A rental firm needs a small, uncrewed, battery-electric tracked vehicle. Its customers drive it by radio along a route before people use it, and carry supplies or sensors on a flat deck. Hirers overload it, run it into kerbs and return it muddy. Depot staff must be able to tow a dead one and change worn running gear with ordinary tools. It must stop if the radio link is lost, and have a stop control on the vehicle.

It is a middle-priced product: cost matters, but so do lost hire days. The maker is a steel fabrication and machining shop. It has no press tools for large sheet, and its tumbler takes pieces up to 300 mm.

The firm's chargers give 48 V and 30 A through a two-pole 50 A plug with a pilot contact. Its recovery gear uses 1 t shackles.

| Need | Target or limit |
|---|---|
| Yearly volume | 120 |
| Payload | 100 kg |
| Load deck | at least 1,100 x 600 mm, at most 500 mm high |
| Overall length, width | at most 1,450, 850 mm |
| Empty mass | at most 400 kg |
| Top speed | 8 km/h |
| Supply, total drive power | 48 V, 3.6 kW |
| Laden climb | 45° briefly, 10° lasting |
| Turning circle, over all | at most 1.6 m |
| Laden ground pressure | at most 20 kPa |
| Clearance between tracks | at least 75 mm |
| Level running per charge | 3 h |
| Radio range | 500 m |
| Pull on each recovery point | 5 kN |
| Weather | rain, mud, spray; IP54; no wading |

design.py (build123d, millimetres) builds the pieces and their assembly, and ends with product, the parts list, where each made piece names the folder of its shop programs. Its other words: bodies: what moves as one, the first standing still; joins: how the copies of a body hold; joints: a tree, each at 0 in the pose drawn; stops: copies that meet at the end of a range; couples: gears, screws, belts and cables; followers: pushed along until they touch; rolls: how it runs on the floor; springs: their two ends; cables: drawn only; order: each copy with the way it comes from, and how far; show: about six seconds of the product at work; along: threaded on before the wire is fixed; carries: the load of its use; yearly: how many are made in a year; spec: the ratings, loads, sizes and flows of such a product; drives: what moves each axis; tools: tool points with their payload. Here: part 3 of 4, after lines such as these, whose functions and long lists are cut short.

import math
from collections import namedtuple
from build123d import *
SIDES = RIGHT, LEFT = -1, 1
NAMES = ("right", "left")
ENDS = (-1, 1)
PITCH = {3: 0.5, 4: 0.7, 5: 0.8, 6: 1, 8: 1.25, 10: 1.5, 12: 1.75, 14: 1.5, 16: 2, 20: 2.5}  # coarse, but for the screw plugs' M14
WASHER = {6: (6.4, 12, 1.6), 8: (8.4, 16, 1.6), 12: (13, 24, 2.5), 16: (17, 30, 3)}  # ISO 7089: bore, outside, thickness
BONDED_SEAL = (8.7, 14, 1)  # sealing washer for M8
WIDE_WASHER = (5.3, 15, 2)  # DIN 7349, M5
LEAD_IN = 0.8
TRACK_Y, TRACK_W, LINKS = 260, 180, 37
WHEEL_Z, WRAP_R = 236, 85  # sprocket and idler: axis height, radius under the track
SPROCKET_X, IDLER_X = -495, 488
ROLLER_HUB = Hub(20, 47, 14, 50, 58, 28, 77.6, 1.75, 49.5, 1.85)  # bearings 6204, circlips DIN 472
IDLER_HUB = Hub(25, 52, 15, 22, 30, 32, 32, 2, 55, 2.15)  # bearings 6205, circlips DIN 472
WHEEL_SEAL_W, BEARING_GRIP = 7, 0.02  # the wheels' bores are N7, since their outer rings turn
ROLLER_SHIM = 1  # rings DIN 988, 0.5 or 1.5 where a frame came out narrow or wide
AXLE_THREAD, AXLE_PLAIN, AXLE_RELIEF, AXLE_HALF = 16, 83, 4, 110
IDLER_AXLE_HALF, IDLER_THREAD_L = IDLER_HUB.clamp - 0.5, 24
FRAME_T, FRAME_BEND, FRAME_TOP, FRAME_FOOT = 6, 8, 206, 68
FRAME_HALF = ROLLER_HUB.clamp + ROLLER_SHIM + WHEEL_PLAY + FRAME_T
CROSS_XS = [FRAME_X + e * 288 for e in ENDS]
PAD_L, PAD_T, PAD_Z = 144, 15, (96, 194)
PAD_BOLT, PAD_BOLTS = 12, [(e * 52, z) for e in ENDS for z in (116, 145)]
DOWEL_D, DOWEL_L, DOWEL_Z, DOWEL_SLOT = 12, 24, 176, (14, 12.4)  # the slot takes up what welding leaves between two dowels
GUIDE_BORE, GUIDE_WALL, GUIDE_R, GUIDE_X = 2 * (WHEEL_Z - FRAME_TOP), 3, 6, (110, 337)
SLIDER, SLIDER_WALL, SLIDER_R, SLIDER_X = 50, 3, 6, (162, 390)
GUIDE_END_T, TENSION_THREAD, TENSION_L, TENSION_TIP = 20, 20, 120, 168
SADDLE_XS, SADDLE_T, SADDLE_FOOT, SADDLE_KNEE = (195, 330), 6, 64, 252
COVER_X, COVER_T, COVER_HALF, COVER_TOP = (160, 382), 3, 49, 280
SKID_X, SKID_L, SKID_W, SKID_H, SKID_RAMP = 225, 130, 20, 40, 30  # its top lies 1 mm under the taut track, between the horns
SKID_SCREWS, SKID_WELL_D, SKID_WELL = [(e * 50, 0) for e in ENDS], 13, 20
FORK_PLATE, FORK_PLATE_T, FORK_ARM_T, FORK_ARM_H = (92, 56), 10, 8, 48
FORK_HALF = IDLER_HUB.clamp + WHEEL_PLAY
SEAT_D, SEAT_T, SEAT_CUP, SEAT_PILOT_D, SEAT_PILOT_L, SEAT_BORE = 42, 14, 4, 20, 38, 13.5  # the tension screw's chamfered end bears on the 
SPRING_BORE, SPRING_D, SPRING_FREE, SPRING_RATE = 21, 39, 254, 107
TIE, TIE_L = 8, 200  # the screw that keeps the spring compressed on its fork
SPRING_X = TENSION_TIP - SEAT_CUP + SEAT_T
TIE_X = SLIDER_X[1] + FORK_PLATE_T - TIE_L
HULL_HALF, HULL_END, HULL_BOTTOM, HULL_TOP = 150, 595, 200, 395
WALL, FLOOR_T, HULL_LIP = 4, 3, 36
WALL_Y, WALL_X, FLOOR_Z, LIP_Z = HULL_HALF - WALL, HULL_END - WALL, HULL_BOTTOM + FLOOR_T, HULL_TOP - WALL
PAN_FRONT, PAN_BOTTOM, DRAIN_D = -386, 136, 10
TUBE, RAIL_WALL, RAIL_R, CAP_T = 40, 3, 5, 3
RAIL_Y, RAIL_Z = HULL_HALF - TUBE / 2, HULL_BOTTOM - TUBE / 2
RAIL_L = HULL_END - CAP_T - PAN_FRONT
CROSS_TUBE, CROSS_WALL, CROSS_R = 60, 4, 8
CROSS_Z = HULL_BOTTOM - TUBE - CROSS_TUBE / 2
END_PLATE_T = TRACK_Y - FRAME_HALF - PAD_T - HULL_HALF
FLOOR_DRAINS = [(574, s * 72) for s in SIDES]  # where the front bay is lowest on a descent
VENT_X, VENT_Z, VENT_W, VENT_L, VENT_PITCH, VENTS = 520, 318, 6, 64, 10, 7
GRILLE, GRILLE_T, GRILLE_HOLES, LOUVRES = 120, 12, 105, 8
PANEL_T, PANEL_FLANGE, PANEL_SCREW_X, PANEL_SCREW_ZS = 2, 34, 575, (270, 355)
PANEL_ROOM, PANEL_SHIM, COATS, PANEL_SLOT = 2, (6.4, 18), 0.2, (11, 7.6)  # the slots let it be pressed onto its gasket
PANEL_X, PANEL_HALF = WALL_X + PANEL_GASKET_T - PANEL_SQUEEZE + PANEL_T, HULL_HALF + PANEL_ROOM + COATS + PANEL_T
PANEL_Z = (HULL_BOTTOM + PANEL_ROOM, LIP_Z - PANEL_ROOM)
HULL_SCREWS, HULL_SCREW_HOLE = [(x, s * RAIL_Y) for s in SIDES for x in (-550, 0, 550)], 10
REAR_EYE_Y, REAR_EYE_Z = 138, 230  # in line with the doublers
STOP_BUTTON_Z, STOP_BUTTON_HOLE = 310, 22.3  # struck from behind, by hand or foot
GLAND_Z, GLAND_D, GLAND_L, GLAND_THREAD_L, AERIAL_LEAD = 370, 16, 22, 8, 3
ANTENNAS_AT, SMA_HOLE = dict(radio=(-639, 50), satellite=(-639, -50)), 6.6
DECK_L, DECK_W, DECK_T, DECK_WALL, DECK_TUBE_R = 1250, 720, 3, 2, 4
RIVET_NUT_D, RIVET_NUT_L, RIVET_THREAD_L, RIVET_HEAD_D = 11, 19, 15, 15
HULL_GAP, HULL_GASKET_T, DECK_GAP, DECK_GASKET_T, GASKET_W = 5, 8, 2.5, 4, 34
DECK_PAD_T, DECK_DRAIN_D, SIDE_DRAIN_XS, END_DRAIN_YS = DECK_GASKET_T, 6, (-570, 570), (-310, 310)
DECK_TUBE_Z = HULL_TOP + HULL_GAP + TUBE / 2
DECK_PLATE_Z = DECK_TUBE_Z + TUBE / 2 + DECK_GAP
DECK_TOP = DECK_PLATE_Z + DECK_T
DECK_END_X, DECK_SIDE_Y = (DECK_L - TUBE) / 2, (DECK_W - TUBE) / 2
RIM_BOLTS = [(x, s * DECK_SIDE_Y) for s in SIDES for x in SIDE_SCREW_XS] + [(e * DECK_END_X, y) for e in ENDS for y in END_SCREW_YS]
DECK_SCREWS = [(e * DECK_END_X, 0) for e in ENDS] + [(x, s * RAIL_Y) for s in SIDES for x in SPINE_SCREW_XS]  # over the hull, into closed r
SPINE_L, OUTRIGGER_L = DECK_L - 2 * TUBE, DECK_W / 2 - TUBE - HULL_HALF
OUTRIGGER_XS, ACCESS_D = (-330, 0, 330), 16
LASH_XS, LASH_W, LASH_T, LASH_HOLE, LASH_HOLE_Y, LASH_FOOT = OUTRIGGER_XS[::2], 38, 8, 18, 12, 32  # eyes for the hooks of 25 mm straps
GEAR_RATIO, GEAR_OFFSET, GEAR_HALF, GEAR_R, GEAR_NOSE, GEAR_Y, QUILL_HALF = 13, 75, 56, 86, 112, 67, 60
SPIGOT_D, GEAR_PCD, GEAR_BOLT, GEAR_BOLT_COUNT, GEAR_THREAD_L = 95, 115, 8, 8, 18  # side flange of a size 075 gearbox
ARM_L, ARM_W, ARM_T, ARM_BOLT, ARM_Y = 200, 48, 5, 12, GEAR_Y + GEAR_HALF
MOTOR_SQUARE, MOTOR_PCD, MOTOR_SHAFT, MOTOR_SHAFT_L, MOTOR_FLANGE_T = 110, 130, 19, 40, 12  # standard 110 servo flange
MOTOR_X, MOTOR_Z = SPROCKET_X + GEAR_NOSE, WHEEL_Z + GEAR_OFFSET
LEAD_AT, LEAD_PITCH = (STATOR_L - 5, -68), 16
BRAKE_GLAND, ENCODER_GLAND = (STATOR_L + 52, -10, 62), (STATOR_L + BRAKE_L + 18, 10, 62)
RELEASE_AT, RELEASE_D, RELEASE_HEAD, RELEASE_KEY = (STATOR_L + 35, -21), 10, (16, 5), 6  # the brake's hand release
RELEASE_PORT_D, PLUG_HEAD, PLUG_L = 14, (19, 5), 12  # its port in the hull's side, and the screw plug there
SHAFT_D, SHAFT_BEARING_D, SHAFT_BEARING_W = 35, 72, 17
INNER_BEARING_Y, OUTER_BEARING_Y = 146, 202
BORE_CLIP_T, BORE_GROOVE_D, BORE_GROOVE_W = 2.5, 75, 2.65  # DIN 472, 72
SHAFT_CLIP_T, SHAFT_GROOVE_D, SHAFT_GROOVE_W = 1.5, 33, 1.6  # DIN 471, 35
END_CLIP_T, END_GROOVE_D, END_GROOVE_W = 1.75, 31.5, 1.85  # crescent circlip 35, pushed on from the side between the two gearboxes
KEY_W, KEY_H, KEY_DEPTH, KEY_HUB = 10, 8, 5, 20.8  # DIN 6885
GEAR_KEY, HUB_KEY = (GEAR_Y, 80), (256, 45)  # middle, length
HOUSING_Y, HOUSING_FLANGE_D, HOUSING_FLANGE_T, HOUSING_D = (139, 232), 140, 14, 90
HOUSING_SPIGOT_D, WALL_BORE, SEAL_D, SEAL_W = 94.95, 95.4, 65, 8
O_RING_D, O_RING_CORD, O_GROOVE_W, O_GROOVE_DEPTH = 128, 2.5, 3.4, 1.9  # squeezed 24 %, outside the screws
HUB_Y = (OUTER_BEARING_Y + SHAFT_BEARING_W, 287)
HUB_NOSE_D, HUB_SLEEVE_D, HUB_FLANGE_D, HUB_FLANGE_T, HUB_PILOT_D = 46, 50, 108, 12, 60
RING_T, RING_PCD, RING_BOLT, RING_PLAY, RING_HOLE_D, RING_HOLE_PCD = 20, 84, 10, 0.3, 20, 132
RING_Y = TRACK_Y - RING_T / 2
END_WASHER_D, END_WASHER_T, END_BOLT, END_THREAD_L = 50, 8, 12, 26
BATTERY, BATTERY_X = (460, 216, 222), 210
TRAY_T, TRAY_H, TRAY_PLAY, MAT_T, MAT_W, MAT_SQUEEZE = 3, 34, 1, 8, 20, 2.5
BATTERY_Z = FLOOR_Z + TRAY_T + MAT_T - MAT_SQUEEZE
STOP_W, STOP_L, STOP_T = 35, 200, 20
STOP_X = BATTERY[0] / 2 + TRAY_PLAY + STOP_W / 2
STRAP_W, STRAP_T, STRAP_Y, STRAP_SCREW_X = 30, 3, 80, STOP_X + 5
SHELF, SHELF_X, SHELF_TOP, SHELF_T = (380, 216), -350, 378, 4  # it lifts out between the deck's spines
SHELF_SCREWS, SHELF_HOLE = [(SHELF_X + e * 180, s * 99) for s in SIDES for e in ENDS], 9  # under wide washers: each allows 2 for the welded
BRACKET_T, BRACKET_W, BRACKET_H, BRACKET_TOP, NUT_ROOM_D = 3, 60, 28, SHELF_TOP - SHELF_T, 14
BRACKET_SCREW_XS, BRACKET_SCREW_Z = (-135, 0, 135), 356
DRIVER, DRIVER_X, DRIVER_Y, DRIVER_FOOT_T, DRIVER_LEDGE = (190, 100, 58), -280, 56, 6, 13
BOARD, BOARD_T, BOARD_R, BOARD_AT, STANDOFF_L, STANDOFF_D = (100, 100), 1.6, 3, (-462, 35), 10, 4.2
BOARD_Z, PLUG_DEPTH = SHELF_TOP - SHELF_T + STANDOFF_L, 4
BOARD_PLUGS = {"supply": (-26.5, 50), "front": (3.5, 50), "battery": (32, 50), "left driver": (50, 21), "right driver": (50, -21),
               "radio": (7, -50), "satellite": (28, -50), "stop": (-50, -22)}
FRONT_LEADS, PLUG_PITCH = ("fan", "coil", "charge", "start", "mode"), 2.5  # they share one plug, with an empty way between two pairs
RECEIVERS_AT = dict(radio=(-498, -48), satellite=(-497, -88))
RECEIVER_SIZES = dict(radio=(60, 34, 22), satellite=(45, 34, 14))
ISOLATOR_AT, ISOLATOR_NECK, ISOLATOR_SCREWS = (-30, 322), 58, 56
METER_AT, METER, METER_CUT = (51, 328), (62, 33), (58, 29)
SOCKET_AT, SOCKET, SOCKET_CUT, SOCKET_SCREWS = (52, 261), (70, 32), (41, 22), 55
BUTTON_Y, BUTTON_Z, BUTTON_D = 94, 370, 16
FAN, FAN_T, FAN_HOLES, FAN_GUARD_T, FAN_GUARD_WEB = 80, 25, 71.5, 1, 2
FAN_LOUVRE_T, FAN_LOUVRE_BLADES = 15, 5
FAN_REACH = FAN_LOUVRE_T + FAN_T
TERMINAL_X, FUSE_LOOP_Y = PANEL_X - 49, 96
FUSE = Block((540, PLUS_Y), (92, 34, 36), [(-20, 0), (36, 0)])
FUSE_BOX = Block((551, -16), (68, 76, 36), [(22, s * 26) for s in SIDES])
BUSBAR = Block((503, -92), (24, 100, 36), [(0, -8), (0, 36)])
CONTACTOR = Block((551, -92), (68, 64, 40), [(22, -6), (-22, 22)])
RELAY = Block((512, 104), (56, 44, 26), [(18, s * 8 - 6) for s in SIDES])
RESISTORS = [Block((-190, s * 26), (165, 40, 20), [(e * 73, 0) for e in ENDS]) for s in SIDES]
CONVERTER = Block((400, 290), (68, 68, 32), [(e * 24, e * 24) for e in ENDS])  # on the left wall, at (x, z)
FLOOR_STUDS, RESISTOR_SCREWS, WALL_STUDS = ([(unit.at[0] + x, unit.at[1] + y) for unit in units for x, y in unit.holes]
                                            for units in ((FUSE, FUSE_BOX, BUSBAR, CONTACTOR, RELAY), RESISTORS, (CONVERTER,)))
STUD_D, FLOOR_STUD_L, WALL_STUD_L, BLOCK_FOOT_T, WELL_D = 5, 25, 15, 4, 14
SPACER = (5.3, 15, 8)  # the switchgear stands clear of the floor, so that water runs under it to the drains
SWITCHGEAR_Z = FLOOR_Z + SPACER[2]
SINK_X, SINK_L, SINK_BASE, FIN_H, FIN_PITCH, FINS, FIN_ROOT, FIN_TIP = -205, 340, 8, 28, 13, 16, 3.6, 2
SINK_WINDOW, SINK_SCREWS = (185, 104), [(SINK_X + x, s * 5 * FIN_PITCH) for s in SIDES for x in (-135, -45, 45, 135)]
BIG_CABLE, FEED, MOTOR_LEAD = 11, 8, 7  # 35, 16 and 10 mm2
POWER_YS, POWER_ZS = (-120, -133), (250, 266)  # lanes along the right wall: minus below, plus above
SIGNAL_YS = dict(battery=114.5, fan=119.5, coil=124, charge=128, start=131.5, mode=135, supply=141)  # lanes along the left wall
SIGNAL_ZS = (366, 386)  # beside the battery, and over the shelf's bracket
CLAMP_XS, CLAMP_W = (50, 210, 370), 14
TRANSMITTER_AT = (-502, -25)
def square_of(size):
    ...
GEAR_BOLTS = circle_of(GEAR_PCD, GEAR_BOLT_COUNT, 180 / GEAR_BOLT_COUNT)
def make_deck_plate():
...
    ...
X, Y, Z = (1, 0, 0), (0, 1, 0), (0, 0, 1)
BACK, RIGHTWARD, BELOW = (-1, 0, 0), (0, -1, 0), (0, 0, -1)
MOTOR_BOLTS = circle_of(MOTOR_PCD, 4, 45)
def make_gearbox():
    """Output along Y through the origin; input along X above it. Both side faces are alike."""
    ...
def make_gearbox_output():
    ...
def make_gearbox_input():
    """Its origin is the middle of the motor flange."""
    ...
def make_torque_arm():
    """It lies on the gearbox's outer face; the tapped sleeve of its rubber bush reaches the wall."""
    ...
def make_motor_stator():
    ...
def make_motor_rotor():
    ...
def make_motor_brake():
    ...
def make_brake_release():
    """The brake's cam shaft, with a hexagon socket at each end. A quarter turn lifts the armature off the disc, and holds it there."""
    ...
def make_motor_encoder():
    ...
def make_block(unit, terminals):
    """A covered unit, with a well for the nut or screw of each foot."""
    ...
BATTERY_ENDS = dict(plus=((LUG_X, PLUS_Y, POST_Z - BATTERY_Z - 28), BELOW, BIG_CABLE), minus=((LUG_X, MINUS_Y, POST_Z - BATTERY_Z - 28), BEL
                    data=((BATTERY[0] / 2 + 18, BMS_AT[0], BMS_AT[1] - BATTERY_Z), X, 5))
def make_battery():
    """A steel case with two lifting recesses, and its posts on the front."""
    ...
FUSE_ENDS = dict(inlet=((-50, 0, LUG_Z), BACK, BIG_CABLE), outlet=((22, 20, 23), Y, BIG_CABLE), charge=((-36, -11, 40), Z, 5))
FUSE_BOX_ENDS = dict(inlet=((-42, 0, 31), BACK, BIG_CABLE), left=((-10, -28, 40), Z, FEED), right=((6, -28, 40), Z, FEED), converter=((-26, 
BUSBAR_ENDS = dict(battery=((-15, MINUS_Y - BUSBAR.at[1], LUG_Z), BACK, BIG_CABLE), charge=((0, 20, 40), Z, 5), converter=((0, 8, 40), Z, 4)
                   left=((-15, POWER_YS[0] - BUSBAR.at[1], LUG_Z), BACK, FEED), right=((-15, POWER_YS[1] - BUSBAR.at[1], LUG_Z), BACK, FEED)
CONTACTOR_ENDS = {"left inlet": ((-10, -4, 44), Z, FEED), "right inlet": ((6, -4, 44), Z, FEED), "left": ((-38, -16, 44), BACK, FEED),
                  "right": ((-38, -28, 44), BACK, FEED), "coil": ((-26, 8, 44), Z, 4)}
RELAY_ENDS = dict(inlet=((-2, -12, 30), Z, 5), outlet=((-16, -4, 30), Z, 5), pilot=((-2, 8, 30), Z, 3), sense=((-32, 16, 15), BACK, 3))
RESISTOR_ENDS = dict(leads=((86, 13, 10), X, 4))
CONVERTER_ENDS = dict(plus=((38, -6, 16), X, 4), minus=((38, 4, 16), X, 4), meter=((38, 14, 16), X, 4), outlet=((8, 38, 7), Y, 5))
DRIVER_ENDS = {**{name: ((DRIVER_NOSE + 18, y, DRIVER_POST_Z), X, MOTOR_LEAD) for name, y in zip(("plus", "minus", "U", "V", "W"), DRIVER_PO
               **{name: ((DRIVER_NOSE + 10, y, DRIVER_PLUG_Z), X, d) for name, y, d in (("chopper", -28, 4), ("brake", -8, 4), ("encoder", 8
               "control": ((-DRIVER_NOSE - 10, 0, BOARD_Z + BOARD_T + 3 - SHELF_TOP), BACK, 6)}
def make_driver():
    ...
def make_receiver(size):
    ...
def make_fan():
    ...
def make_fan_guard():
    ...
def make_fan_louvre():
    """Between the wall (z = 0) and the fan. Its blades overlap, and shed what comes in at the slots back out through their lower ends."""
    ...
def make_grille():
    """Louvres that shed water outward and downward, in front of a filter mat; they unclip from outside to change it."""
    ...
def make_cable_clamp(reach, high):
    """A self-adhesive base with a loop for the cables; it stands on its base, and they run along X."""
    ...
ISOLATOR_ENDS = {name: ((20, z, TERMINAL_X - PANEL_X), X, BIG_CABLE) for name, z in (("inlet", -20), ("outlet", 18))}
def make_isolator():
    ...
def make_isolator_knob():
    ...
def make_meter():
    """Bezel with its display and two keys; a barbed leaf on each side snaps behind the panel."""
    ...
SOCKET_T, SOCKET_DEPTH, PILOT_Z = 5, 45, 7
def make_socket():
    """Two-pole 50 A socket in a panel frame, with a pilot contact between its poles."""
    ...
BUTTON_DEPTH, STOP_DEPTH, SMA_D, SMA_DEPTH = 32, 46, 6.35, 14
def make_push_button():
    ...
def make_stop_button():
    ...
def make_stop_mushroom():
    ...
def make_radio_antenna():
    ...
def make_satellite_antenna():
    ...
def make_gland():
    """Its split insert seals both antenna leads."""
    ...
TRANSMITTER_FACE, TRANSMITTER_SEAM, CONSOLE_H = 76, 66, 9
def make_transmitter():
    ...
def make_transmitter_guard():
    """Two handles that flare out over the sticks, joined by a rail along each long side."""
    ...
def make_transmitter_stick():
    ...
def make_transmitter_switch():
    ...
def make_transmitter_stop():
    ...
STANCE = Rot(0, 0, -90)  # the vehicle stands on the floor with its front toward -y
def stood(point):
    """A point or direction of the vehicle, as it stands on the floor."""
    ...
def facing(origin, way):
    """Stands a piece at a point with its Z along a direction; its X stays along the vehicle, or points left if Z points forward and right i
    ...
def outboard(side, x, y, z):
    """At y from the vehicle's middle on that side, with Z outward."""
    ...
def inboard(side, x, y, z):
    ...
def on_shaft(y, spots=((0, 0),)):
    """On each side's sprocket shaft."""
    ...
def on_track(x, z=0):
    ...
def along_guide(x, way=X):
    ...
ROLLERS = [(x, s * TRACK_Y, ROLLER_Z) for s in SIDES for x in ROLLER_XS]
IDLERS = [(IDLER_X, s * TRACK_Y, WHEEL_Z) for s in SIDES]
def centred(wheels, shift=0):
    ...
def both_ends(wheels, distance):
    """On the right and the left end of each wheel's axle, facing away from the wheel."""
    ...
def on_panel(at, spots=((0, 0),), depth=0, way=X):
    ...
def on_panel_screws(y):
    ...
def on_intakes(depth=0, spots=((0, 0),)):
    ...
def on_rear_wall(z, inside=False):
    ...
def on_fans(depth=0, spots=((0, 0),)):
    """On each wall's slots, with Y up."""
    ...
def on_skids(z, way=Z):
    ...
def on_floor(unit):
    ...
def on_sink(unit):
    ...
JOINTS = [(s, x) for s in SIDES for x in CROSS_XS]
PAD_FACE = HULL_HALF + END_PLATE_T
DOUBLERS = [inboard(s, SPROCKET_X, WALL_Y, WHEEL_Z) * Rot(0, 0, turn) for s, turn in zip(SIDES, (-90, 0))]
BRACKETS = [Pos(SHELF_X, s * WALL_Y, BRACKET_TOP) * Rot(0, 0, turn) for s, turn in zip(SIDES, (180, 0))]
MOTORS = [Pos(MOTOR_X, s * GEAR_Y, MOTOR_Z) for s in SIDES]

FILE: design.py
RELEASES = [(MOTOR_X + RELEASE_AT[0], s * GEAR_Y, MOTOR_Z + RELEASE_AT[1]) for s in SIDES]
EYES = [*(Pos(-HULL_END, s * REAR_EYE_Y, REAR_EYE_Z) * Rot(90, 0, 180) for s in SIDES), Pos(CROSS_XS[1] + CROSS_TUBE / 2, 0, CROSS_Z) * Rot(90, 0, 0)]
GEARBOXES = [Pos(SPROCKET_X, s * GEAR_Y, WHEEL_Z) for s in SIDES]
DRIVERS = [Pos(DRIVER_X, s * DRIVER_Y, SHELF_TOP) for s in SIDES]
BATTERY_PLACE = Pos(BATTERY_X, 0, BATTERY_Z)
CONVERTER_PLACE = inboard(LEFT, CONVERTER.at[0], WALL_Y, CONVERTER.at[1])
ISOLATOR_PLACE = on_panel(ISOLATOR_AT)[0]
BUTTONS = [(s * BUTTON_Y, 0) for s in SIDES]
TRANSMITTER_PLACE = Pos(*TRANSMITTER_AT, DECK_TOP)
DECK_UNDERSIDE, DECK_NUT_Z = DECK_TUBE_Z - TUBE / 2, DECK_TUBE_Z + TUBE / 2

if __name__ == "__main__":
    def copies(piece, places):
        return [STANCE * place * piece for place in places]

    clinch_5, clinch_6, lock_nut_5, screw_5 = make_clinch_nut(5), make_clinch_nut(6), make_nut(STUD_D, 8, 4.7, 1.5), make_cap_screw(5, 12)
    washer_6, washer_8, washer_12, washer_16 = (ring(*WASHER[d]) for d in (6, 8, 12, 16))
    assembly = Compound(children=[
        STANCE * Pos(0, 0, HULL_BOTTOM) * make_floor(),  # Floor-1
        *copies(make_stud(FLOOR_STUD_L), [Pos(x, y, HULL_BOTTOM) for x, y in FLOOR_STUDS]),  # Floor stud
        STANCE * make_right_hull_side(),  # Right hull side-1
        STANCE * make_left_hull_side(),  # Left hull side-1
        *copies(make_stud(WALL_STUD_L), [inboard(LEFT, x, HULL_HALF, z) for x, z in WALL_STUDS]),  # Wall stud
        STANCE * make_drive_pan(),  # Drive pan-1

        *copies(make_panel_frame(), [facing((WALL_X - WALL, 0, 0), X)]),  # Panel frame
        STANCE * Pos(WALL_X, 0, LIP_Z) * make_end_lip(),  # End lip-1
        STANCE * Rot(0, 0, 180) * Pos(WALL_X, 0, LIP_Z) * make_rear_lip(),  # Rear lip-1
        *copies(make_tow_eye(), EYES),  # Tow eye
        *copies(make_doubler(), DOUBLERS),  # Doubler
        *copies(make_rail(), [Pos(PAN_FRONT + RAIL_L / 2, s * RAIL_Y, RAIL_Z) for s in SIDES]),  # Rail
        *copies(make_rail_cap(), [facing((HULL_END - CAP_T, s * RAIL_Y, RAIL_Z), X) for s in SIDES]),  # Rail cap
        *copies(make_cross_member(), [Pos(x, 0, CROSS_Z) * Rot(0, 0, 90) for x in CROSS_XS]),  # Cross member
        *copies(make_end_plate(), [Pos(x, s * (HULL_HALF + END_PLATE_T / 2), PAD_MID) * Rot(90, 0, 0) for s, x in JOINTS]),  # End plate
        STANCE * Pos(BATTERY_X, 0, FLOOR_Z) * make_battery_tray(),  # Battery tray-1
        *copies(make_battery_stop(), [Pos(BATTERY_X, 0, FLOOR_Z) * Rot(0, 0, turn) * Pos(STOP_X, 0, 0) for turn in (180, 0)]),  # Battery stop
        *copies(make_rivet_nut(HULL_GAP), [Pos(x, y, HULL_TOP) for x, y in HULL_SCREWS]),  # Hull rivet nut
        *copies(clinch_6, [inboard(s, PANEL_SCREW_X, WALL_Y, z) for s in SIDES for z in PANEL_SCREW_ZS]),  # Panel nut
        STANCE * Pos(SPROCKET_X, 0, PAN_BOTTOM) * make_drain_valve(WALL),  # Drain valve-1
        *copies(make_drain_valve(FLOOR_T), [Pos(x, y, HULL_BOTTOM) for x, y in FLOOR_DRAINS]),  # Floor drain valve
        *copies(make_release_plug(), [outboard(s, x, HULL_HALF, z) for s, (x, _, z) in zip(SIDES, RELEASES)]),  # Release plug
        *copies(make_grille(), on_intakes()),  # Intake grille
        *copies(make_button_screw(4, 16), on_intakes(GRILLE_T, square_of(GRILLE_HOLES))),  # Grille screw
        STANCE * Pos(SINK_X, 0, HULL_BOTTOM) * make_heat_sink(),  # Heat sink-1
        *copies(make_cap_screw(5, 10), [Pos(x, y, FLOOR_Z) for x, y in SINK_SCREWS]),  # Sink screw

        *copies(make_roller_frame(), on_track(0)),  # Roller frame
        *copies(make_mounting_pad(), [Pos(x, s * (PAD_FACE + PAD_T / 2), PAD_MID) * Rot(90, 0, 0) for s, x in JOINTS]),  # Mounting pad
        *copies(make_dowel(), [inboard(s, x, PAD_FACE + PAD_T, DOWEL_Z) for s, x in JOINTS]),  # Dowel
        *copies(washer_12, [inboard(s, x + dx, HULL_HALF, z) for s, x in JOINTS for dx, z in PAD_BOLTS]),  # Frame washer
        *copies(make_cap_screw(PAD_BOLT, 25), [inboard(s, x + dx, HULL_HALF - WASHER[12][2], z) for s, x in JOINTS for dx, z in PAD_BOLTS]),  # Frame screw
        *copies(make_guide(), on_track(0, WHEEL_Z)),  # Guide
        *copies(make_guide_liner(), [place * Rot(0, 0, turn) for place in along_guide(GUIDE_X[1]) for turn in (180, 0)]),  # Guide liner
        *copies(make_guide_end(), along_guide(GUIDE_X[0], BACK)),  # Guide end
        *copies(make_saddle(), [facing((x, s * TRACK_Y, FRAME_TOP), X) for s in SIDES for x in SADDLE_XS]),  # Saddle
        *copies(make_mud_cover(), on_track(0)),  # Mud cover
        *copies(clinch_6, on_skids(-COVER_T, BELOW)),  # Skid nut
        *copies(make_top_skid(), on_track(SKID_X, COVER_TOP)),  # Top skid
        *copies(washer_6, on_skids(SKID_H - SKID_WELL)),  # Skid washer
        *copies(make_cap_screw(6, 30), on_skids(SKID_H - SKID_WELL + WASHER[6][2])),  # Skid screw
        *copies(make_hex_bolt(TENSION_THREAD, TENSION_L, 30, 12.5), along_guide(TENSION_TIP - TENSION_L, BACK)),  # Tension screw
        *copies(make_nut(TENSION_THREAD, 30, 18), along_guide(GUIDE_X[0] - GUIDE_END_T, BACK)),  # Tension nut
        *copies(make_spring_seat(), along_guide(TENSION_TIP - SEAT_CUP)),  # Spring seat
        *copies(make_recoil_spring(), along_guide(SPRING_X)),  # Recoil spring
        *copies(make_cap_screw(TIE, TIE_L), along_guide(TIE_X, BACK)),  # Tie screw
        *copies(make_stop_tube(), along_guide(SLIDER_X[1], BACK)),  # Stop tube
        *copies(make_slider(), on_track(sum(SLIDER_X) / 2, WHEEL_Z)),  # Slider
        *copies(make_fork_plate(), along_guide(SLIDER_X[1])),  # Fork plate
        *copies(make_fork_arm(), both_ends(IDLERS, FORK_HALF)),  # Fork arm

        *copies(make_idler(), centred(IDLERS)),  # Idler
        *copies(make_idler_axle(), centred(IDLERS, -IDLER_AXLE_HALF)),  # Idler axle
        *copies(make_idler_spacer(), centred(IDLERS, IDLER_HUB.width - IDLER_HUB.seat)),  # Idler spacer
        *copies(make_inner_ring(*IDLER_HUB[:3]), both_ends(IDLERS, IDLER_HUB.seat - IDLER_HUB.width)),  # Idler bearing inner
        *copies(make_outer_ring(*IDLER_HUB[:3]), both_ends(IDLERS, IDLER_HUB.seat - IDLER_HUB.width)),  # Idler bearing outer
        *copies(make_circlip(IDLER_HUB.groove_d, -4.7, IDLER_HUB.clip), both_ends(IDLERS, IDLER_HUB.seat - IDLER_HUB.width - IDLER_HUB.clip)),  # Idler circlip
        *copies(make_lip_seal(IDLER_HUB.collar, IDLER_HUB.outside, WHEEL_SEAL_W), both_ends(IDLERS, IDLER_HUB.seat)),  # Idler seal
        *copies(make_idler_collar(), both_ends(IDLERS, IDLER_HUB.seat)),  # Idler collar
        *copies(washer_16, both_ends(IDLERS, FORK_HALF + FORK_ARM_T)),  # Idler washer
        *copies(make_cap_screw(AXLE_THREAD, 30), both_ends(IDLERS, FORK_HALF + FORK_ARM_T + WASHER[16][2])),  # Idler screw

        *copies(make_road_roller(), centred(ROLLERS)),  # Road roller
        *copies(make_roller_axle(), centred(ROLLERS)),  # Roller axle
        *copies(make_roller_spacer(), centred(ROLLERS, ROLLER_HUB.width - ROLLER_HUB.seat)),  # Roller spacer
        *copies(make_inner_ring(*ROLLER_HUB[:3]), both_ends(ROLLERS, ROLLER_HUB.seat - ROLLER_HUB.width)),  # Roller bearing inner
        *copies(make_outer_ring(*ROLLER_HUB[:3]), both_ends(ROLLERS, ROLLER_HUB.seat - ROLLER_HUB.width)),  # Roller bearing outer
        *copies(make_circlip(ROLLER_HUB.groove_d, -4.4, ROLLER_HUB.clip), both_ends(ROLLERS, ROLLER_HUB.seat - ROLLER_HUB.width - ROLLER_HUB.clip)),  # Roller circlip
        *copies(make_lip_seal(ROLLER_HUB.collar, ROLLER_HUB.outside, WHEEL_SEAL_W), both_ends(ROLLERS, ROLLER_HUB.seat)),  # Roller seal
        *copies(make_roller_collar(), both_ends(ROLLERS, ROLLER_HUB.seat)),  # Roller collar
        *copies(ring(ROLLER_HUB.bore, ROLLER_HUB.collar, ROLLER_SHIM), both_ends(ROLLERS, ROLLER_HUB.clamp)),  # Roller shim
        *copies(washer_16, both_ends(ROLLERS, FRAME_HALF)),  # Roller washer
        *copies(make_nut(AXLE_THREAD, 24, 14.8, 4.8), both_ends(ROLLERS, FRAME_HALF + WASHER[16][2])),  # Roller nut

        *copies(make_gearbox(), GEARBOXES),  # Gearbox
        *copies(make_gearbox_output(), GEARBOXES),  # Gearbox output
        *copies(make_gearbox_input(), MOTORS),  # Gearbox input
        *copies(make_motor_stator(), MOTORS),  # Motor stator
        *copies(make_motor_rotor(), MOTORS),  # Motor rotor
        *copies(make_motor_brake(), MOTORS),  # Motor brake
        *copies(make_brake_release(), centred(RELEASES)),  # Brake release
        *copies(make_motor_encoder(), MOTORS),  # Motor encoder
        *copies(make_cap_screw(8, 25), [motor * facing((MOTOR_FLANGE_T, y, z), X) for motor in MOTORS for y, z in MOTOR_BOLTS]),  # Motor screw
        *copies(make_torque_arm(), on_shaft(ARM_Y)),  # Torque arm
        *copies(make_button_screw(GEAR_BOLT, 16), on_shaft(ARM_Y + ARM_T, GEAR_BOLTS[::2])),  # Arm screw
        *copies(washer_12, on_shaft(HULL_HALF, [(ARM_L, 0)])),  # Bush washer
        *copies(make_cap_screw(ARM_BOLT, 25), on_shaft(HULL_HALF + WASHER[ARM_BOLT][2], [(ARM_L, 0)])),  # Bush screw
        *copies(make_gearbox_pad(), [Pos(SPROCKET_X, s * GEAR_Y, PAN_BOTTOM + WALL) for s in SIDES]),  # Gearbox pad
        *copies(make_bearing_housing(), on_shaft(0)),  # Bearing housing
        *copies(make_o_ring(), on_shaft(HULL_HALF + O_GROOVE_DEPTH / 2)),  # Housing O-ring
        *copies(ring(*BONDED_SEAL), on_shaft(HOUSING_FACE, GEAR_BOLTS)),  # Housing washer
        *copies(make_cap_screw(GEAR_BOLT, 30), on_shaft(HOUSING_FACE + BONDED_SEAL[2], GEAR_BOLTS)),  # Housing screw
        *copies(make_drive_shaft(), on_shaft(0)),  # Drive shaft
        *copies(make_shaft_ring(SHAFT_D), on_shaft(INNER_BEARING_Y)),  # Shaft bearing inner
        *copies(make_shaft_ring(SHAFT_BEARING_D, 0.02), on_shaft(INNER_BEARING_Y)),  # Shaft bearing outer
        *copies(make_shaft_ring(SHAFT_D), on_shaft(OUTER_BEARING_Y)),  # Sprocket bearing inner
        *copies(make_shaft_ring(SHAFT_BEARING_D, 0.02), on_shaft(OUTER_BEARING_Y)),  # Sprocket bearing outer
        *copies(make_circlip(BORE_GROOVE_D, -6.4, BORE_CLIP_T), on_shaft(INNER_BEARING_Y - BORE_CLIP_T)),  # Housing circlip
        *copies(make_circlip(SHAFT_GROOVE_D, 3.9, SHAFT_CLIP_T), [place for y in SHAFT_CLIP_YS for place in on_shaft(y)]),  # Shaft circlip
        *copies(make_circlip(END_GROOVE_D, 4.25, END_CLIP_T, 0.7), on_shaft(GEAR_Y - QUILL_HALF - END_CLIP_T)),  # Gearbox circlip
        *copies(make_lip_seal(HUB_SLEEVE_D, SEAL_D, SEAL_W), on_shaft(HOUSING_Y[1] - SEAL_W - LEAD_IN)),  # Shaft seal
        *copies(make_key(GEAR_KEY[1]), on_shaft(GEAR_KEY[0], [(SHAFT_D / 2 - KEY_DEPTH, 0)])),  # Gearbox key
        *copies(make_key(HUB_KEY[1]), on_shaft(HUB_KEY[0], [(SHAFT_D / 2 - KEY_DEPTH, 0)])),  # Hub key
        *copies(make_sprocket_hub(), on_shaft(0)),  # Sprocket hub
        *copies(make_sprocket(), on_shaft(RING_Y)),  # Sprocket
        *copies(make_cap_screw(RING_BOLT, 30), on_shaft(RING_Y + RING_T, RING_BOLTS)),  # Sprocket screw
        *copies(make_end_washer(), on_shaft(HUB_Y[1])),  # End washer
        *copies(make_cap_screw(END_BOLT, 30), on_shaft(HUB_Y[1] + END_WASHER_T)),  # End screw
        *copies(make_track(), on_track(0)),  # Track

        *copies(make_shelf_bracket(), BRACKETS),  # Shelf bracket
        *copies(clinch_5, [inboard(s, SHELF_X + x, WALL_Y - BRACKET_T, BRACKET_SCREW_Z) for s in SIDES for x in BRACKET_SCREW_XS]),  # Bracket nut
        *copies(make_button_screw(5, 10), [outboard(s, SHELF_X + x, HULL_HALF, BRACKET_SCREW_Z) for s in SIDES for x in BRACKET_SCREW_XS]),  # Bracket screw
        STANCE * Pos(0, 0, BRACKET_TOP) * make_shelf(),  # Shelf-1
        *copies(clinch_5, [facing((x, y, BRACKET_TOP - BRACKET_T), BELOW) for x, y in SHELF_SCREWS]),  # Shelf nut
        *copies(ring(*WIDE_WASHER), [Pos(x, y, SHELF_TOP) for x, y in SHELF_SCREWS]),  # Shelf washer
        *copies(screw_5, [Pos(x, y, SHELF_TOP + WIDE_WASHER[2]) for x, y in SHELF_SCREWS]),  # Shelf screw
        *copies(make_driver(), DRIVERS),  # Motor driver
        *copies(clinch_5, [facing((x, y, SHELF_TOP - SHELF_T), BELOW) for x, y in DRIVER_SCREWS]),  # Driver nut
        *copies(screw_5, [Pos(x, y, SHELF_TOP + DRIVER_FOOT_T) for x, y in DRIVER_SCREWS]),  # Driver screw
        *copies(ring(3, STANDOFF_D, STANDOFF_L), [Pos(x, y, SHELF_TOP - SHELF_T) for x, y in STANDOFFS]),  # Standoff
        STANCE * Pos(*BOARD_AT, BOARD_Z) * make_controller_board(),  # Controller board-1
        *copies(make_button_screw(3, 8), [Pos(x, y, BOARD_Z + BOARD_T) for x, y in STANDOFFS]),  # Board screw
        STANCE * Pos(*RECEIVERS_AT["radio"], SHELF_TOP) * make_receiver(RECEIVER_SIZES["radio"]),  # Radio receiver-1
        STANCE * Pos(*RECEIVERS_AT["satellite"], SHELF_TOP) * make_receiver(RECEIVER_SIZES["satellite"]),  # Satellite receiver-1

        STANCE * Pos(BATTERY_X, 0, FLOOR_Z + TRAY_T) * make_battery_mat(),  # Battery mat-1
        STANCE * BATTERY_PLACE * make_battery(),  # Battery-1
        *copies(make_battery_strap(), [Pos(BATTERY_X, s * STRAP_Y, FLOOR_Z + STOP_T) for s in SIDES]),  # Battery strap
        *copies(make_cap_screw(8, 14), [Pos(BATTERY_X + e * STRAP_SCREW_X, s * STRAP_Y, FLOOR_Z + STOP_T + STRAP_T) for s in SIDES for e in ENDS]),  # Strap screw
        *copies(make_block(RESISTORS[0], RESISTOR_ENDS), [on_sink(unit) for unit in RESISTORS]),  # Braking resistor
        *copies(screw_5, [Pos(x, y, HULL_BOTTOM + BLOCK_FOOT_T) for x, y in RESISTOR_SCREWS]),  # Resistor screw
        *copies(ring(*SPACER), [Pos(x, y, FLOOR_Z) for x, y in FLOOR_STUDS]),  # Floor spacer
        STANCE * on_floor(FUSE) * make_block(FUSE, FUSE_ENDS),  # Main fuse-1
        STANCE * on_floor(FUSE_BOX) * make_block(FUSE_BOX, FUSE_BOX_ENDS),  # Branch fuse box-1
        STANCE * on_floor(BUSBAR) * make_block(BUSBAR, BUSBAR_ENDS),  # Minus busbar-1
        STANCE * on_floor(CONTACTOR) * make_block(CONTACTOR, CONTACTOR_ENDS),  # Contactor-1
        STANCE * on_floor(RELAY) * make_block(RELAY, RELAY_ENDS),  # Charging relay-1
        *copies(lock_nut_5, [Pos(x, y, SWITCHGEAR_Z + BLOCK_FOOT_T) for x, y in FLOOR_STUDS]),  # Floor nut
        STANCE * CONVERTER_PLACE * make_block(CONVERTER, CONVERTER_ENDS),  # Converter-1
        *copies(lock_nut_5, [inboard(LEFT, x, WALL_Y - BLOCK_FOOT_T, z) for x, z in WALL_STUDS]),  # Wall nut
        *copies(make_fan_louvre(), on_fans()),  # Fan louvre
        *copies(make_fan(), on_fans(FAN_LOUVRE_T)),  # Fan
        *copies(make_fan_guard(), on_fans(FAN_REACH)),  # Fan guard
        *copies(make_cap_screw(4, 45), on_fans(FAN_REACH + FAN_GUARD_T, square_of(FAN_HOLES))),  # Fan screw
        *copies(make_cable_clamp(33, 27), [inboard(RIGHT, x, WALL_Y, sum(POWER_ZS) / 2) for x in CLAMP_XS]),  # Power cable clamp
        *copies(make_cable_clamp(36.5, 7), [inboard(LEFT, x, WALL_Y, SIGNAL_ZS[0]) for x in CLAMP_XS]),  # Signal cable clamp

        STANCE * make_control_panel(),  # Control panel-1
        *copies(make_panel_gasket(), on_panel((0, sum(PANEL_Z) / 2), depth=-PANEL_T, way=BACK)),  # Panel gasket
        *copies(ring(*PANEL_SHIM, PANEL_ROOM), on_panel_screws(HULL_HALF)),  # Panel shim
        *copies(washer_6, on_panel_screws(PANEL_HALF)),  # Panel washer
        *copies(make_hex_bolt(6, 16, 10, 4), on_panel_screws(PANEL_HALF + WASHER[6][2])),  # Panel screw
        STANCE * ISOLATOR_PLACE * make_isolator(),  # Isolator-1
        STANCE * ISOLATOR_PLACE * make_isolator_knob(),  # Isolator knob-1
        *copies(make_button_screw(4, 14), on_panel(ISOLATOR_AT, square_of(ISOLATOR_SCREWS))),  # Isolator screw
        *copies(make_meter(), on_panel(METER_AT)),  # Battery meter
        *copies(make_socket(), on_panel(SOCKET_AT)),  # Charging socket
        *copies(make_button_screw(4, 14), on_panel(SOCKET_AT, [(s * SOCKET_SCREWS / 2, 0) for s in SIDES], SOCKET_T)),  # Socket screw
        *copies(make_nut(4, 7, 3.2, 1.8), on_panel(SOCKET_AT, [(s * SOCKET_SCREWS / 2, 0) for s in SIDES], -PANEL_T, BACK)),  # Socket nut
        *copies(make_push_button(), on_panel((0, BUTTON_Z), BUTTONS)),  # Push button
        *copies(make_nut(BUTTON_D, 19, 3), on_panel((0, BUTTON_Z), BUTTONS, -PANEL_T, BACK)),  # Push button nut

        STANCE * Pos(0, 0, HULL_TOP) * make_hull_gasket(),  # Hull gasket-1
        *copies(make_deck_side(), [Rot(0, 0, turn) * Pos(0, -DECK_SIDE_Y, DECK_TUBE_Z) for turn in (0, 180)]),  # Deck side
        *copies(make_deck_end(), [Rot(0, 0, turn) * Pos(0, -DECK_END_X, DECK_TUBE_Z) for turn in (-90, 90)]),  # Deck end
        *copies(make_deck_spine(), [Pos(0, s * RAIL_Y, DECK_TUBE_Z) for s in SIDES]),  # Deck spine
        *copies(make_deck_outrigger(), [Pos(x, s * (HULL_HALF + OUTRIGGER_L / 2), DECK_TUBE_Z) * Rot(0, 0, 90) for s in SIDES for x in OUTRIGGER_XS]),  # Deck outrigger
        *copies(make_lashing_eye(), [Pos(x, s * DECK_W / 2, DECK_UNDERSIDE) * Rot(0, 0, turn) for s, turn in zip(SIDES, (180, 0)) for x in LASH_XS]),  # Lashing eye

        *copies(make_rivet_nut(DECK_GAP), [Pos(x, y, DECK_NUT_Z) for x, y in DECK_SCREWS]),  # Deck rivet nut
        *copies(make_deck_sleeve(), [Pos(x, y, DECK_UNDERSIDE + DECK_WALL) for x, y in RIM_BOLTS]),  # Deck sleeve
        *copies(make_cap_screw(8, 20), [Pos(x, y, DECK_UNDERSIDE + DECK_WALL) for x, y in HULL_SCREWS]),  # Deck frame screw
        STANCE * Pos(0, 0, DECK_NUT_Z - (DECK_GASKET_T - DECK_GAP) / 2) * make_deck_gasket(),  # Deck gasket-1
        *copies(make_deck_pad(), [Rot(0, 0, turn) * Pos(0, 0, DECK_NUT_Z - (DECK_PAD_T - DECK_GAP) / 2) for turn in (180, 0)]),  # Deck pad
        STANCE * Pos(0, 0, DECK_PLATE_Z) * make_deck_plate(),  # Deck plate-1
        *copies(washer_8, [Pos(x, y, DECK_TOP) for x, y in RIM_BOLTS + DECK_SCREWS]),  # Deck washer
        *copies(make_button_screw(8, 20), [Pos(x, y, DECK_TOP + WASHER[8][2]) for x, y in DECK_SCREWS]),  # Deck screw
        *copies(make_button_screw(8, 60), [Pos(x, y, DECK_TOP + WASHER[8][2]) for x, y in RIM_BOLTS]),  # Rim bolt
        *copies(make_nut(8, 13, 6.8, 2.4), [facing((x, y, DECK_UNDERSIDE), BELOW) for x, y in RIM_BOLTS]),  # Rim nut

        STANCE * Pos(*ANTENNAS_AT["radio"], HULL_TOP) * make_radio_antenna(),  # Radio antenna-1
        STANCE * Pos(*ANTENNAS_AT["satellite"], HULL_TOP) * make_satellite_antenna(),  # Satellite antenna-1
        *copies(make_nut(SMA_D, 8, 2.5), [facing((*at, LIP_Z), BELOW) for at in ANTENNAS_AT.values()]),  # Antenna nut
        STANCE * on_rear_wall(GLAND_Z) * make_gland(),  # Antenna gland-1
        STANCE * on_rear_wall(GLAND_Z, inside=True) * make_nut(GLAND_D, 19, 3),  # Gland nut-1
        STANCE * on_rear_wall(STOP_BUTTON_Z) * make_stop_button(),  # Stop button-1
        STANCE * on_rear_wall(STOP_BUTTON_Z) * make_stop_mushroom(),  # Stop mushroom-1
        STANCE * on_rear_wall(STOP_BUTTON_Z, inside=True) * make_nut(22, 27, 6),  # Stop button nut-1

        STANCE * TRANSMITTER_PLACE * make_transmitter(),  # Transmitter-1
        STANCE * TRANSMITTER_PLACE * make_transmitter_guard(),  # Transmitter guard-1
        *copies(make_transmitter_stick(), [TRANSMITTER_PLACE * Pos(2, s * 66, TRANSMITTER_FACE) for s in SIDES]),  # Transmitter stick
        *copies(make_transmitter_switch(), [TRANSMITTER_PLACE * Pos(28, y, TRANSMITTER_FACE) for y in (-36, -12, 12, 36)]),  # Transmitter switch
        STANCE * TRANSMITTER_PLACE * Pos(-26, 0, TRANSMITTER_FACE) * make_transmitter_stop(),  # Transmitter stop-1
    ])


# ================================================================ cables
# 48 V rail: battery (100 Ah, its management board passes 250 A briefly) > 200 A fuse > isolator > branch fuse box, all in 35 mm2.
#   From the box an 80 A fuse for each driver (75 A; 150 A peak in the motor's leads) > its own pole of the contactor, with precharge > 16 mm2.
#   The returns meet on the minus busbar.
# Charging, 30 A: socket > 6 mm2 > charging relay > 40 A fuse in the main fuse's holder > battery. This lies on the battery's side of the isolator:
#   the vehicle charges switched off, with all behind the isolator dead. The relay's coil (48 V, 40 mA) hangs between that fuse and the socket's pilot,
#   which the charger's plug ties to minus. So the blades are dead without a plug, and with one the charger sees the battery's voltage.
#   The relay's auxiliary contact then opens, whether the charger runs or not; that, or a broken lead, bars driving.
# Braking: each driver's chopper switches its 3.3 ohm resistor in at 56 V; it takes 1 kW for a stop. The heat sink's 0.37 m2 and the floor and rails
#   that it lies on shed 6.5 W/K, so 400 W from both warm it by 62 K. While the battery refuses charge the controller slows a descent to that power
#   (1.5 km/h laden on 20 degrees). The resistors' cut-outs are inputs of the drivers, which then stop on the brakes.
# 24 V rail, 5 A: 10 A fuse in the box > converter > controller board (3 A); the meter reads the converter's inlet.
# 5 V and 3.3 V rails: regulators on the board, 0.5 A; 5 V feeds the radio and the satellite receiver, 3.3 V the tilt sensor, a chip on the board.
# Motors: three 10 mm2 leads each from their driver. Encoders and winding thermistors: a screened cable each to their driver.
# Brakes, 24 V 0.7 A: from the brake output of their driver, which draws on the board's safe 24 V through the control cable, beside CAN.
#   The switch of each brake's hand release is an input of its driver, in the brake's cable, and bars driving.
# Stop chain: 24 V > stop button in the rear wall > the radio receiver's stop contact (opened by the transmitter's stop, or by a lost link)
#   > the relay of the board's watchdog > safe 24 V. Each of the three drops the contactor and closes both brakes, whatever the firmware does.
# Contactor coil and fans (0.75 A): a switched output each on the board. Push buttons, charging relay, battery data and both receivers: an input each.
# No plug fits another's socket on the board, and none carries the battery's voltage. The isolator's two leads are bolted on from above once the panel is in.

def end(place, terminal):
    return tuple((place * Pos(*terminal[0])).position)


def cable(d, colour, *corners):
    """A cable from corner to corner, which rounds each of them at a little over three diameters."""
    points = [Vector(*c) for c in corners]
    ways = [(b - a).normalized() for a, b in zip(points, points[1:])]
    through = [(points[0], ways[0])]
    for corner, before, after in zip(points[1:], ways, ways[1:]):
        reach = 3.05 * d * math.tan(math.radians(before.get_angle(after)) / 2)
        through += [(corner - before * reach, before), (corner + after * reach, after)]
    through.append((points[-1], ways[-1]))
    return {"d": d, "finish": f"{colour} rubber", "through": [["chassis", stood(p), stood(w)] for p, w in through]}


def moved(point, x=None, y=None, z=None):
    return tuple(old if new is None else new for old, new in zip(point, (x, y, z)))


def ends_of(place, terminals):
    return {name: end(place, terminal) for name, terminal in terminals.items()}


def front_bay():
    """Cables between battery, panel and switchgear."""
    battery, isolator, converter = ends_of(BATTERY_PLACE, BATTERY_ENDS), ends_of(ISOLATOR_PLACE, ISOLATOR_ENDS), ends_of(CONVERTER_PLACE, CONVERTER_ENDS)
    fuse, box, busbar = ends_of(on_floor(FUSE), FUSE_ENDS), ends_of(on_floor(FUSE_BOX), FUSE_BOX_ENDS), ends_of(on_floor(BUSBAR), BUSBAR_ENDS)
    contactor, relay = ends_of(on_floor(CONTACTOR), CONTACTOR_ENDS), ends_of(on_floor(RELAY), RELAY_ENDS)
    minus, plus, pilot = ((PANEL_X - SOCKET_DEPTH, SOCKET_AT[0] + y, SOCKET_AT[1] + z) for y, z in ((-9, 0), (9, 0), (0, PILOT_Z)))
    meter = (PANEL_X - 24, *METER_AT)
    over = lambda d, colour, start, stop, z: cable(d, colour, start, moved(start, z=z), moved(stop, z=z), stop)
    into_converter = lambda name: (moved(converter[name], x=456), converter[name])
    return [
        cable(BIG_CABLE, "red", battery["plus"], moved(battery["plus"], z=fuse["inlet"][2]), fuse["inlet"]),
        cable(BIG_CABLE, "red", fuse["outlet"], moved(fuse["outlet"], y=FUSE_LOOP_Y), moved(isolator["inlet"], y=FUSE_LOOP_Y), isolator["inlet"]),
        cable(BIG_CABLE, "red", isolator["outlet"], moved(isolator["outlet"], y=26), moved(isolator["outlet"], x=474, y=26), moved(box["inlet"], x=474), box["inlet"]),
        cable(BIG_CABLE, "black", battery["minus"], moved(battery["minus"], z=busbar["battery"][2]), busbar["battery"]),
        *(over(FEED, "red", box[name], contactor[f"{name} inlet"], 280) for name in NAMES),
        cable(5, "red", plus, moved(plus, x=464), moved(relay["inlet"], x=464, z=plus[2]), moved(relay["inlet"], z=plus[2]), relay["inlet"]),
        cable(3, "white", pilot, moved(pilot, x=468), moved(relay["pilot"], x=468, z=pilot[2]), moved(relay["pilot"], z=pilot[2]), relay["pilot"]),
        over(5, "red", relay["outlet"], fuse["charge"], 276),
        cable(5, "black", minus, moved(minus, x=474), (484, 0, 268), moved(busbar["charge"], z=268), busbar["charge"]),
        cable(4, "red", box["converter"], moved(box["converter"], z=converter["plus"][2]), *into_converter("plus")),
        cable(4, "black", busbar["converter"], moved(busbar["converter"], z=converter["minus"][2]), moved(converter["minus"], x=496, y=10), *into_converter("minus")),
        cable(4, "grey", meter, moved(meter, x=530), (522, -10, 320), (496, -10, 320), (496, 60, 312), *into_converter("meter"))]


def drive_cables(plug):
    """Feeds of each driver, and its cables to motor, braking resistor and board."""
    contactor, busbar, cables = ends_of(on_floor(CONTACTOR), CONTACTOR_ENDS), ends_of(on_floor(BUSBAR), BUSBAR_ENDS), []
    for name, place, lane, motor, resistor in zip(NAMES, DRIVERS, POWER_YS[::-1], MOTORS, RESISTORS):
        driver = ends_of(place, DRIVER_ENDS)
        for pole, colour, way, z, x in (("plus", "red", (contactor[name], moved(contactor[name], x=490)), POWER_ZS[1], -42),
                                        ("minus", "black", (busbar[name], moved(busbar[name], x=474)), POWER_ZS[0], -58 if name == "right" else -42)):
            crossing = [moved(driver[pole], x=x, z=z)] if name == "left" else []
            cables.append(cable(FEED, colour, *way, (418, lane, z), (x, lane, z), *crossing, moved(driver[pole], x=x), driver[pole]))
        for k, phase, colour in zip((-1, 0, 1), "UVW", ("yellow", "green", "blue")):
            start = end(motor, [(LEAD_AT[0], k * LEAD_PITCH, LEAD_AT[1])])
            cables.append(cable(MOTOR_LEAD, colour, start, moved(start, x=-68), moved(driver[phase], x=-68), driver[phase]))
        for what, gland, d in (("brake", BRAKE_GLAND, 4), ("encoder", ENCODER_GLAND, 5)):
            start = end(motor, [gland])
            cables.append(cable(d, "grey", start, moved(start, z=driver[what][2]), moved(driver[what], x=driver[what][0] + 12), driver[what]))
        start = end(on_sink(resistor), RESISTOR_ENDS["leads"])
        cables.append(cable(4, "white", start, moved(start, x=-84), moved(driver["chopper"], x=-84), driver["chopper"]))
        start, stop = plug[f"{name} driver"], driver["control"]
        between = (start[0] + stop[0]) / 2
        cables.append(cable(6, "grey", start, *([moved(start, x=between), moved(stop, x=between)] if name == "right" else []), stop))
    return cables


def signal_cables(plug):
    """The lanes from the front bay to the board, the link between the fans, and the leads of receivers, antennas and stop button."""
    low, high = SIGNAL_ZS
    data, outlet = end(BATTERY_PLACE, BATTERY_ENDS["data"]), end(CONVERTER_PLACE, CONVERTER_ENDS["outlet"])
    coil, sense = end(on_floor(CONTACTOR), CONTACTOR_ENDS["coil"]), end(on_floor(RELAY), RELAY_ENDS["sense"])
    right_fan, left_fan = ((VENT_X - 22, s * (WALL_Y - FAN_REACH), VENT_Z + 36) for s in SIDES)
    fans = (VENT_X - FAN / 2, SIGNAL_YS["fan"], VENT_Z + 28)
    start, mode = ((PANEL_X - BUTTON_DEPTH, s * BUTTON_Y, BUTTON_Z) for s in SIDES)
    starts = dict(battery=(5, data, moved(data, x=478)),
                  fan=(4, fans, moved(fans, x=460), moved(fans, x=440, z=356)),
                  coil=(4, coil, moved(coil, z=low)),
                  charge=(3, sense, moved(sense, x=470), moved(sense, x=470, y=SIGNAL_YS["charge"], z=300)),
                  start=(3, start, moved(start, x=530, z=low)),
                  mode=(3, mode, moved(mode, x=553), (553, 50, low), (534.5, 50, low)),
                  supply=(5, outlet, moved(outlet, z=336)))
    cables = [cable(4, "grey", right_fan, moved(right_fan, x=484, y=0), left_fan)]
    for name, (d, *way) in starts.items():
        y = SIGNAL_YS[name]
        cables.append(cable(d, "grey", *way, (way[-1][0] - 20 * (name == "fan"), y, low), (-100, y, low), (-150, y, high), moved(plug[name], y=y, z=high), plug[name]))

    for name, d, side in (("radio", 4, LEFT), ("satellite", 3, RIGHT)):
        (x, y), length = RECEIVERS_AT[name], RECEIVER_SIZES[name][0]
        socket, aerial = ((x + e * length / 2, y, plug[name][2] - 3) for e in (1, -1))
        cables.append(cable(d, "grey", socket, moved(socket, x=plug[name][0]), moved(plug[name], y=plug[name][1] - 8), plug[name]))
        foot, gland = (*ANTENNAS_AT[name], HULL_TOP - SMA_DEPTH), (ANTENNAS_AT[name][0], side * AERIAL_LEAD, GLAND_Z)
        turn = -568 + 2 * side * AERIAL_LEAD
        cables.append(cable(AERIAL_LEAD, "black", foot, moved(foot, z=GLAND_Z), gland, moved(gland, x=turn), moved(aerial, x=turn), aerial))
    button = (STOP_DEPTH - 4 - HULL_END, 0, STOP_BUTTON_Z + 10)
    return cables + [cable(4, "yellow", button, moved(button, z=340), moved(plug["stop"], x=button[0], z=360), moved(plug["stop"], x=button[0]), plug["stop"])]


def harness():
    within = lambda v: math.copysign(min(abs(v), BOARD[0] / 2 - PLUG_DEPTH), v)
    plug = {name: (BOARD_AT[0] + within(x), BOARD_AT[1] + within(y), BOARD_Z + BOARD_T + 3) for name, (x, y) in BOARD_PLUGS.items()}
    plug.update({name: moved(plug["front"], x=plug["front"][0] + 3 * PLUG_PITCH * (2 - k)) for k, name in enumerate(FRONT_LEADS)})
    return front_bay() + drive_cables(plug) + signal_cables(plug)


# ================================================================ product

def nth(piece, *numbers):
    return [f"{piece}-{k}" for k in numbers]


def share(piece, index, count=1):
    """The copies of a piece that belong to the index-th side or wheel, which has count of them."""
    return nth(piece, *range(index * count + 1, (index + 1) * count + 1))


def every(piece, count):
    return share(piece, 0, count)


def joined(kind, firsts, seconds):
    """Joins copies in pairs; a single copy on one side is joined to all on the other."""
    count = max(len(firsts), len(seconds))
    return [[firsts[k * len(firsts) // count], seconds[k * len(seconds) // count], kind] for k in range(count)]


def put(names, way=Z, travel=120, **more):
    return {"put": names, "from": stood(way), "travel": travel, **more}


def lead_in(names, *moves):
    """Brought in by several straight moves, listed from its place outward."""
    return {"put": names, "path": [stood(move) for move in moves]}


def group(name, steps):
    return {"group": name, "steps": steps}


def made(name, material="mild steel S235", finish="#1c1d20 paint", **more):
    return {name: {"folder": name.lower().replace(" ", "_"), "material": material, "finish": finish, **more}}


def bought(names, what, **more):
    return {name: {"bought": what, **more} for name in names.split(", ")}


def thread(d, start, stop, male=False, pitch=None):
    return {"male": male, "d": d, "pitch": pitch or PITCH[d], "from": list(start), "to": list(stop)}


def rivet_nuts(name, head):
    return bought(name, f"blind rivet nut M8, {head} mm spacer head, closed end, zinc-plated", material="cold-heading steel C10C", finish="zinc steel",
                  threads=[thread(8, (0, 0, head), (0, 0, -RIVET_THREAD_L))])


MOTOR = "brushless servo motor 48 V 1.8 kW 3000 rpm, 17.2 N m peak, 110 flange, with thermistor, 2500-line encoder and 16 N m 24 V spring brake with latching hand release"
GEARBOX = f"right-angle helical-hypoid gearbox {GEAR_RATIO}:1, size 075, 35 mm hollow shaft, 300 N m"
ISOLATOR = "rotary battery isolator switch 48 V 300 A with detents"
STOP = "emergency stop button 22 mm, latching, normally closed, 24 V 3 A, IP67"
TRANSMITTER = "hand-held radio transmitter 2.4 GHz with two sticks and a stop button, cordless"
STEEL, DARK, BLACK = dict(material="steel C45", finish="zinc steel"), dict(finish="blackened steel"), dict(material="PA6", finish="#17181a plastic")
RACE, LIP, CLIP = dict(material="bearing steel 100Cr6", finish="steel"), dict(material="rubber NBR", finish="black rubber"), dict(material="spring steel", flexible=True, **DARK)
EPDM = dict(material="rubber EPDM", finish="black rubber")
BRIGHT, PROP, FUSED = dict(finish="zinc steel"), dict(material="ABS", prop=True), dict(material="PBT-GF30 V0", finish="#5a2020 plastic")

pieces = {
    **made("Floor"), **made("Right hull side"), **made("Left hull side"), **made("Drive pan"), **made("Doubler"), **made("Rail"), **made("Rail cap"),
    **made("Cross member"), **made("End plate"), **made("Battery tray"), **made("Battery stop"), **made("Control panel"), **made("Panel frame"), **made("End lip"),
    **made("Rear lip"), **made("Tow eye"), **made("Heat sink", "aluminium 6063-T6", "black anodised aluminium"),
    **made("Roller frame"), **made("Mounting pad"), **made("Guide"), **made("Guide end", threads=[thread(TENSION_THREAD, (0, 0, 0), (0, 0, GUIDE_END_T))]),
    **made("Saddle"), **made("Mud cover"), **made("Top skid", "HDPE", "#17181a plastic"), **made("Guide liner", "acetal (POM)", "#17181a plastic"),
    **made("Slider"), **made("Fork plate"), **made("Fork arm"), **made("Stop tube"),
    **made("Spring seat", **STEEL),
    **made("Idler", "ductile iron"), **made("Idler spacer", **STEEL), **made("Idler collar", "stainless steel 420", "stainless steel"), **made("Idler axle", **STEEL),
    **made("Road roller", "ductile iron"), **made("Roller spacer", **STEEL), **made("Roller collar", "stainless steel 420", "stainless steel"), **made("Roller axle", **STEEL),
    **made("Bearing housing", "ductile iron"), **made("Drive shaft", "alloy steel 42CrMo4", "blackened steel"), **made("Sprocket hub", "alloy steel 42CrMo4"),
    **made("Sprocket", "wear steel 450 HB"), **made("End washer"),
    **made("Shelf", "aluminium 5052-H32", "aluminium"), **made("Shelf bracket", "aluminium 5052-H32", "aluminium"), **made("Controller board", "FR4", "green"),
    **made("Battery mat", "foam", "black foam"), **made("Battery strap", finish="zinc steel"), **made("Deck gasket", "foam", "black foam"),
    **made("Hull gasket", "foam", "black foam"), **made("Panel gasket", "foam", "black foam"), **made("Gearbox pad", "rubber EPDM", "black rubber"),
    **made("Deck pad", "foam", "black foam"),
    **made("Deck side"), **made("Deck end"), **made("Deck spine"), **made("Deck outrigger"), **made("Lashing eye"), **made("Deck sleeve", finish="zinc steel"), **made("Deck plate", finish="#2b2e35 paint"),

    **bought("Track", f"rubber track 180 x 72 x {LINKS}, steel cords and forged cores", material="rubber NR", finish="#232323 rubber", grams=24000),
    **bought("Gearbox", GEARBOX, material="aluminium A380", finish="#1f5fae paint", grams=5600, threads=[
        *(thread(8, (GEAR_NOSE, y, GEAR_OFFSET + z), (GEAR_NOSE - 16, y, GEAR_OFFSET + z)) for y, z in MOTOR_BOLTS),
        *(thread(GEAR_BOLT, (x, s * GEAR_HALF, z), (x, s * (GEAR_HALF - GEAR_THREAD_L), z)) for s in SIDES for x, z in GEAR_BOLTS)]),
    **bought("Gearbox output", GEARBOX, material="case-hardening steel 16MnCr5", finish="steel", grams=3400),
    **bought("Gearbox input", GEARBOX, material="case-hardening steel 16MnCr5", finish="steel", grams=1000),
    **bought("Torque arm", f"torque arm {ARM_L} mm with rubber bush, size 075", material="steel DC01", finish="zinc steel", grams=700,
             threads=[thread(ARM_BOLT, (ARM_L, 0, WALL_Y - ARM_Y), (ARM_L, 0, 0))]),
    **bought("Recoil spring", f"die spring ISO 10243 yellow, 40 x {SPRING_FREE} free length, {SPRING_RATE} N/mm", material="spring steel", finish="#d8b21c paint", grams=1100),
    **bought("Motor stator", MOTOR, material="aluminium 6063-T6", finish="#202226 paint", grams=5000),
    **bought("Motor rotor", MOTOR, material="steel C45", finish="steel", grams=2400),
    **bought("Motor brake", MOTOR, material="steel C45", finish="#3a3d42 paint", grams=1800),
    **bought("Brake release", MOTOR, material="steel C45", finish="zinc steel", grams=80),
    **bought("Motor encoder", MOTOR, material="aluminium A380", finish="#202226 paint", grams=400),
    **bought("Roller bearing inner, Roller bearing outer", "BEARING 6204"), **bought("Idler bearing inner, Idler bearing outer", "BEARING 6205"),
    **bought("Shaft bearing inner", "sealed ball bearing 6207-2RS, 35 x 72 x 17", grams=90, **RACE),
    **bought("Shaft bearing outer", "sealed ball bearing 6207-2RS, 35 x 72 x 17", grams=200, **RACE),
    **bought("Sprocket bearing inner", "cylindrical roller bearing NUP 207 E, 35 x 72 x 17", grams=170, **RACE),
    **bought("Sprocket bearing outer", "cylindrical roller bearing NUP 207 E, 35 x 72 x 17", grams=150, **RACE),
    **bought("Roller shim", "shim ring DIN 988 20 x 28 x 1", material="steel", finish="steel"),
    **bought("Roller circlip", "circlip DIN 472 47 x 1.75", **CLIP), **bought("Idler circlip", "circlip DIN 472 52 x 2", **CLIP),
    **bought("Housing circlip", "circlip DIN 472 72 x 2.5", **CLIP), **bought("Shaft circlip", "circlip DIN 471 35 x 1.5", **CLIP),
    **bought("Gearbox circlip", "crescent circlip 35 x 1.75", **CLIP),
    **bought("Roller seal", "double-lip shaft seal DIN 3760 AS 28 x 47 x 7", **LIP), **bought("Idler seal", "double-lip shaft seal DIN 3760 AS 32 x 52 x 7", **LIP),
    **bought("Shaft seal", "double-lip shaft seal DIN 3760 AS 50 x 65 x 8", **LIP), **bought("Housing O-ring", "ORING 128x2.5"),
    **bought("Housing washer", "bonded sealing washer M8, 8.7 x 14 x 1", material="steel DC01", **DARK),
    **bought("Drain valve", "snap-in rubber drain valve for a 10 mm hole in 4 mm sheet", **EPDM),
    **bought("Floor drain valve", "snap-in rubber drain valve for a 10 mm hole in 3 mm sheet", **EPDM),
    **bought("Release plug", "screw plug M14 x 1.5 with a 6 mm socket and a captive seal", material="free-cutting steel 11SMnPb30", **DARK,
             threads=[thread(RELEASE_PORT_D, (0, 0, 0), (0, 0, -PLUG_L), True)]),
    **bought("Gearbox key", "parallel key DIN 6885 A 10 x 8 x 80", material="steel C45", finish="steel"),
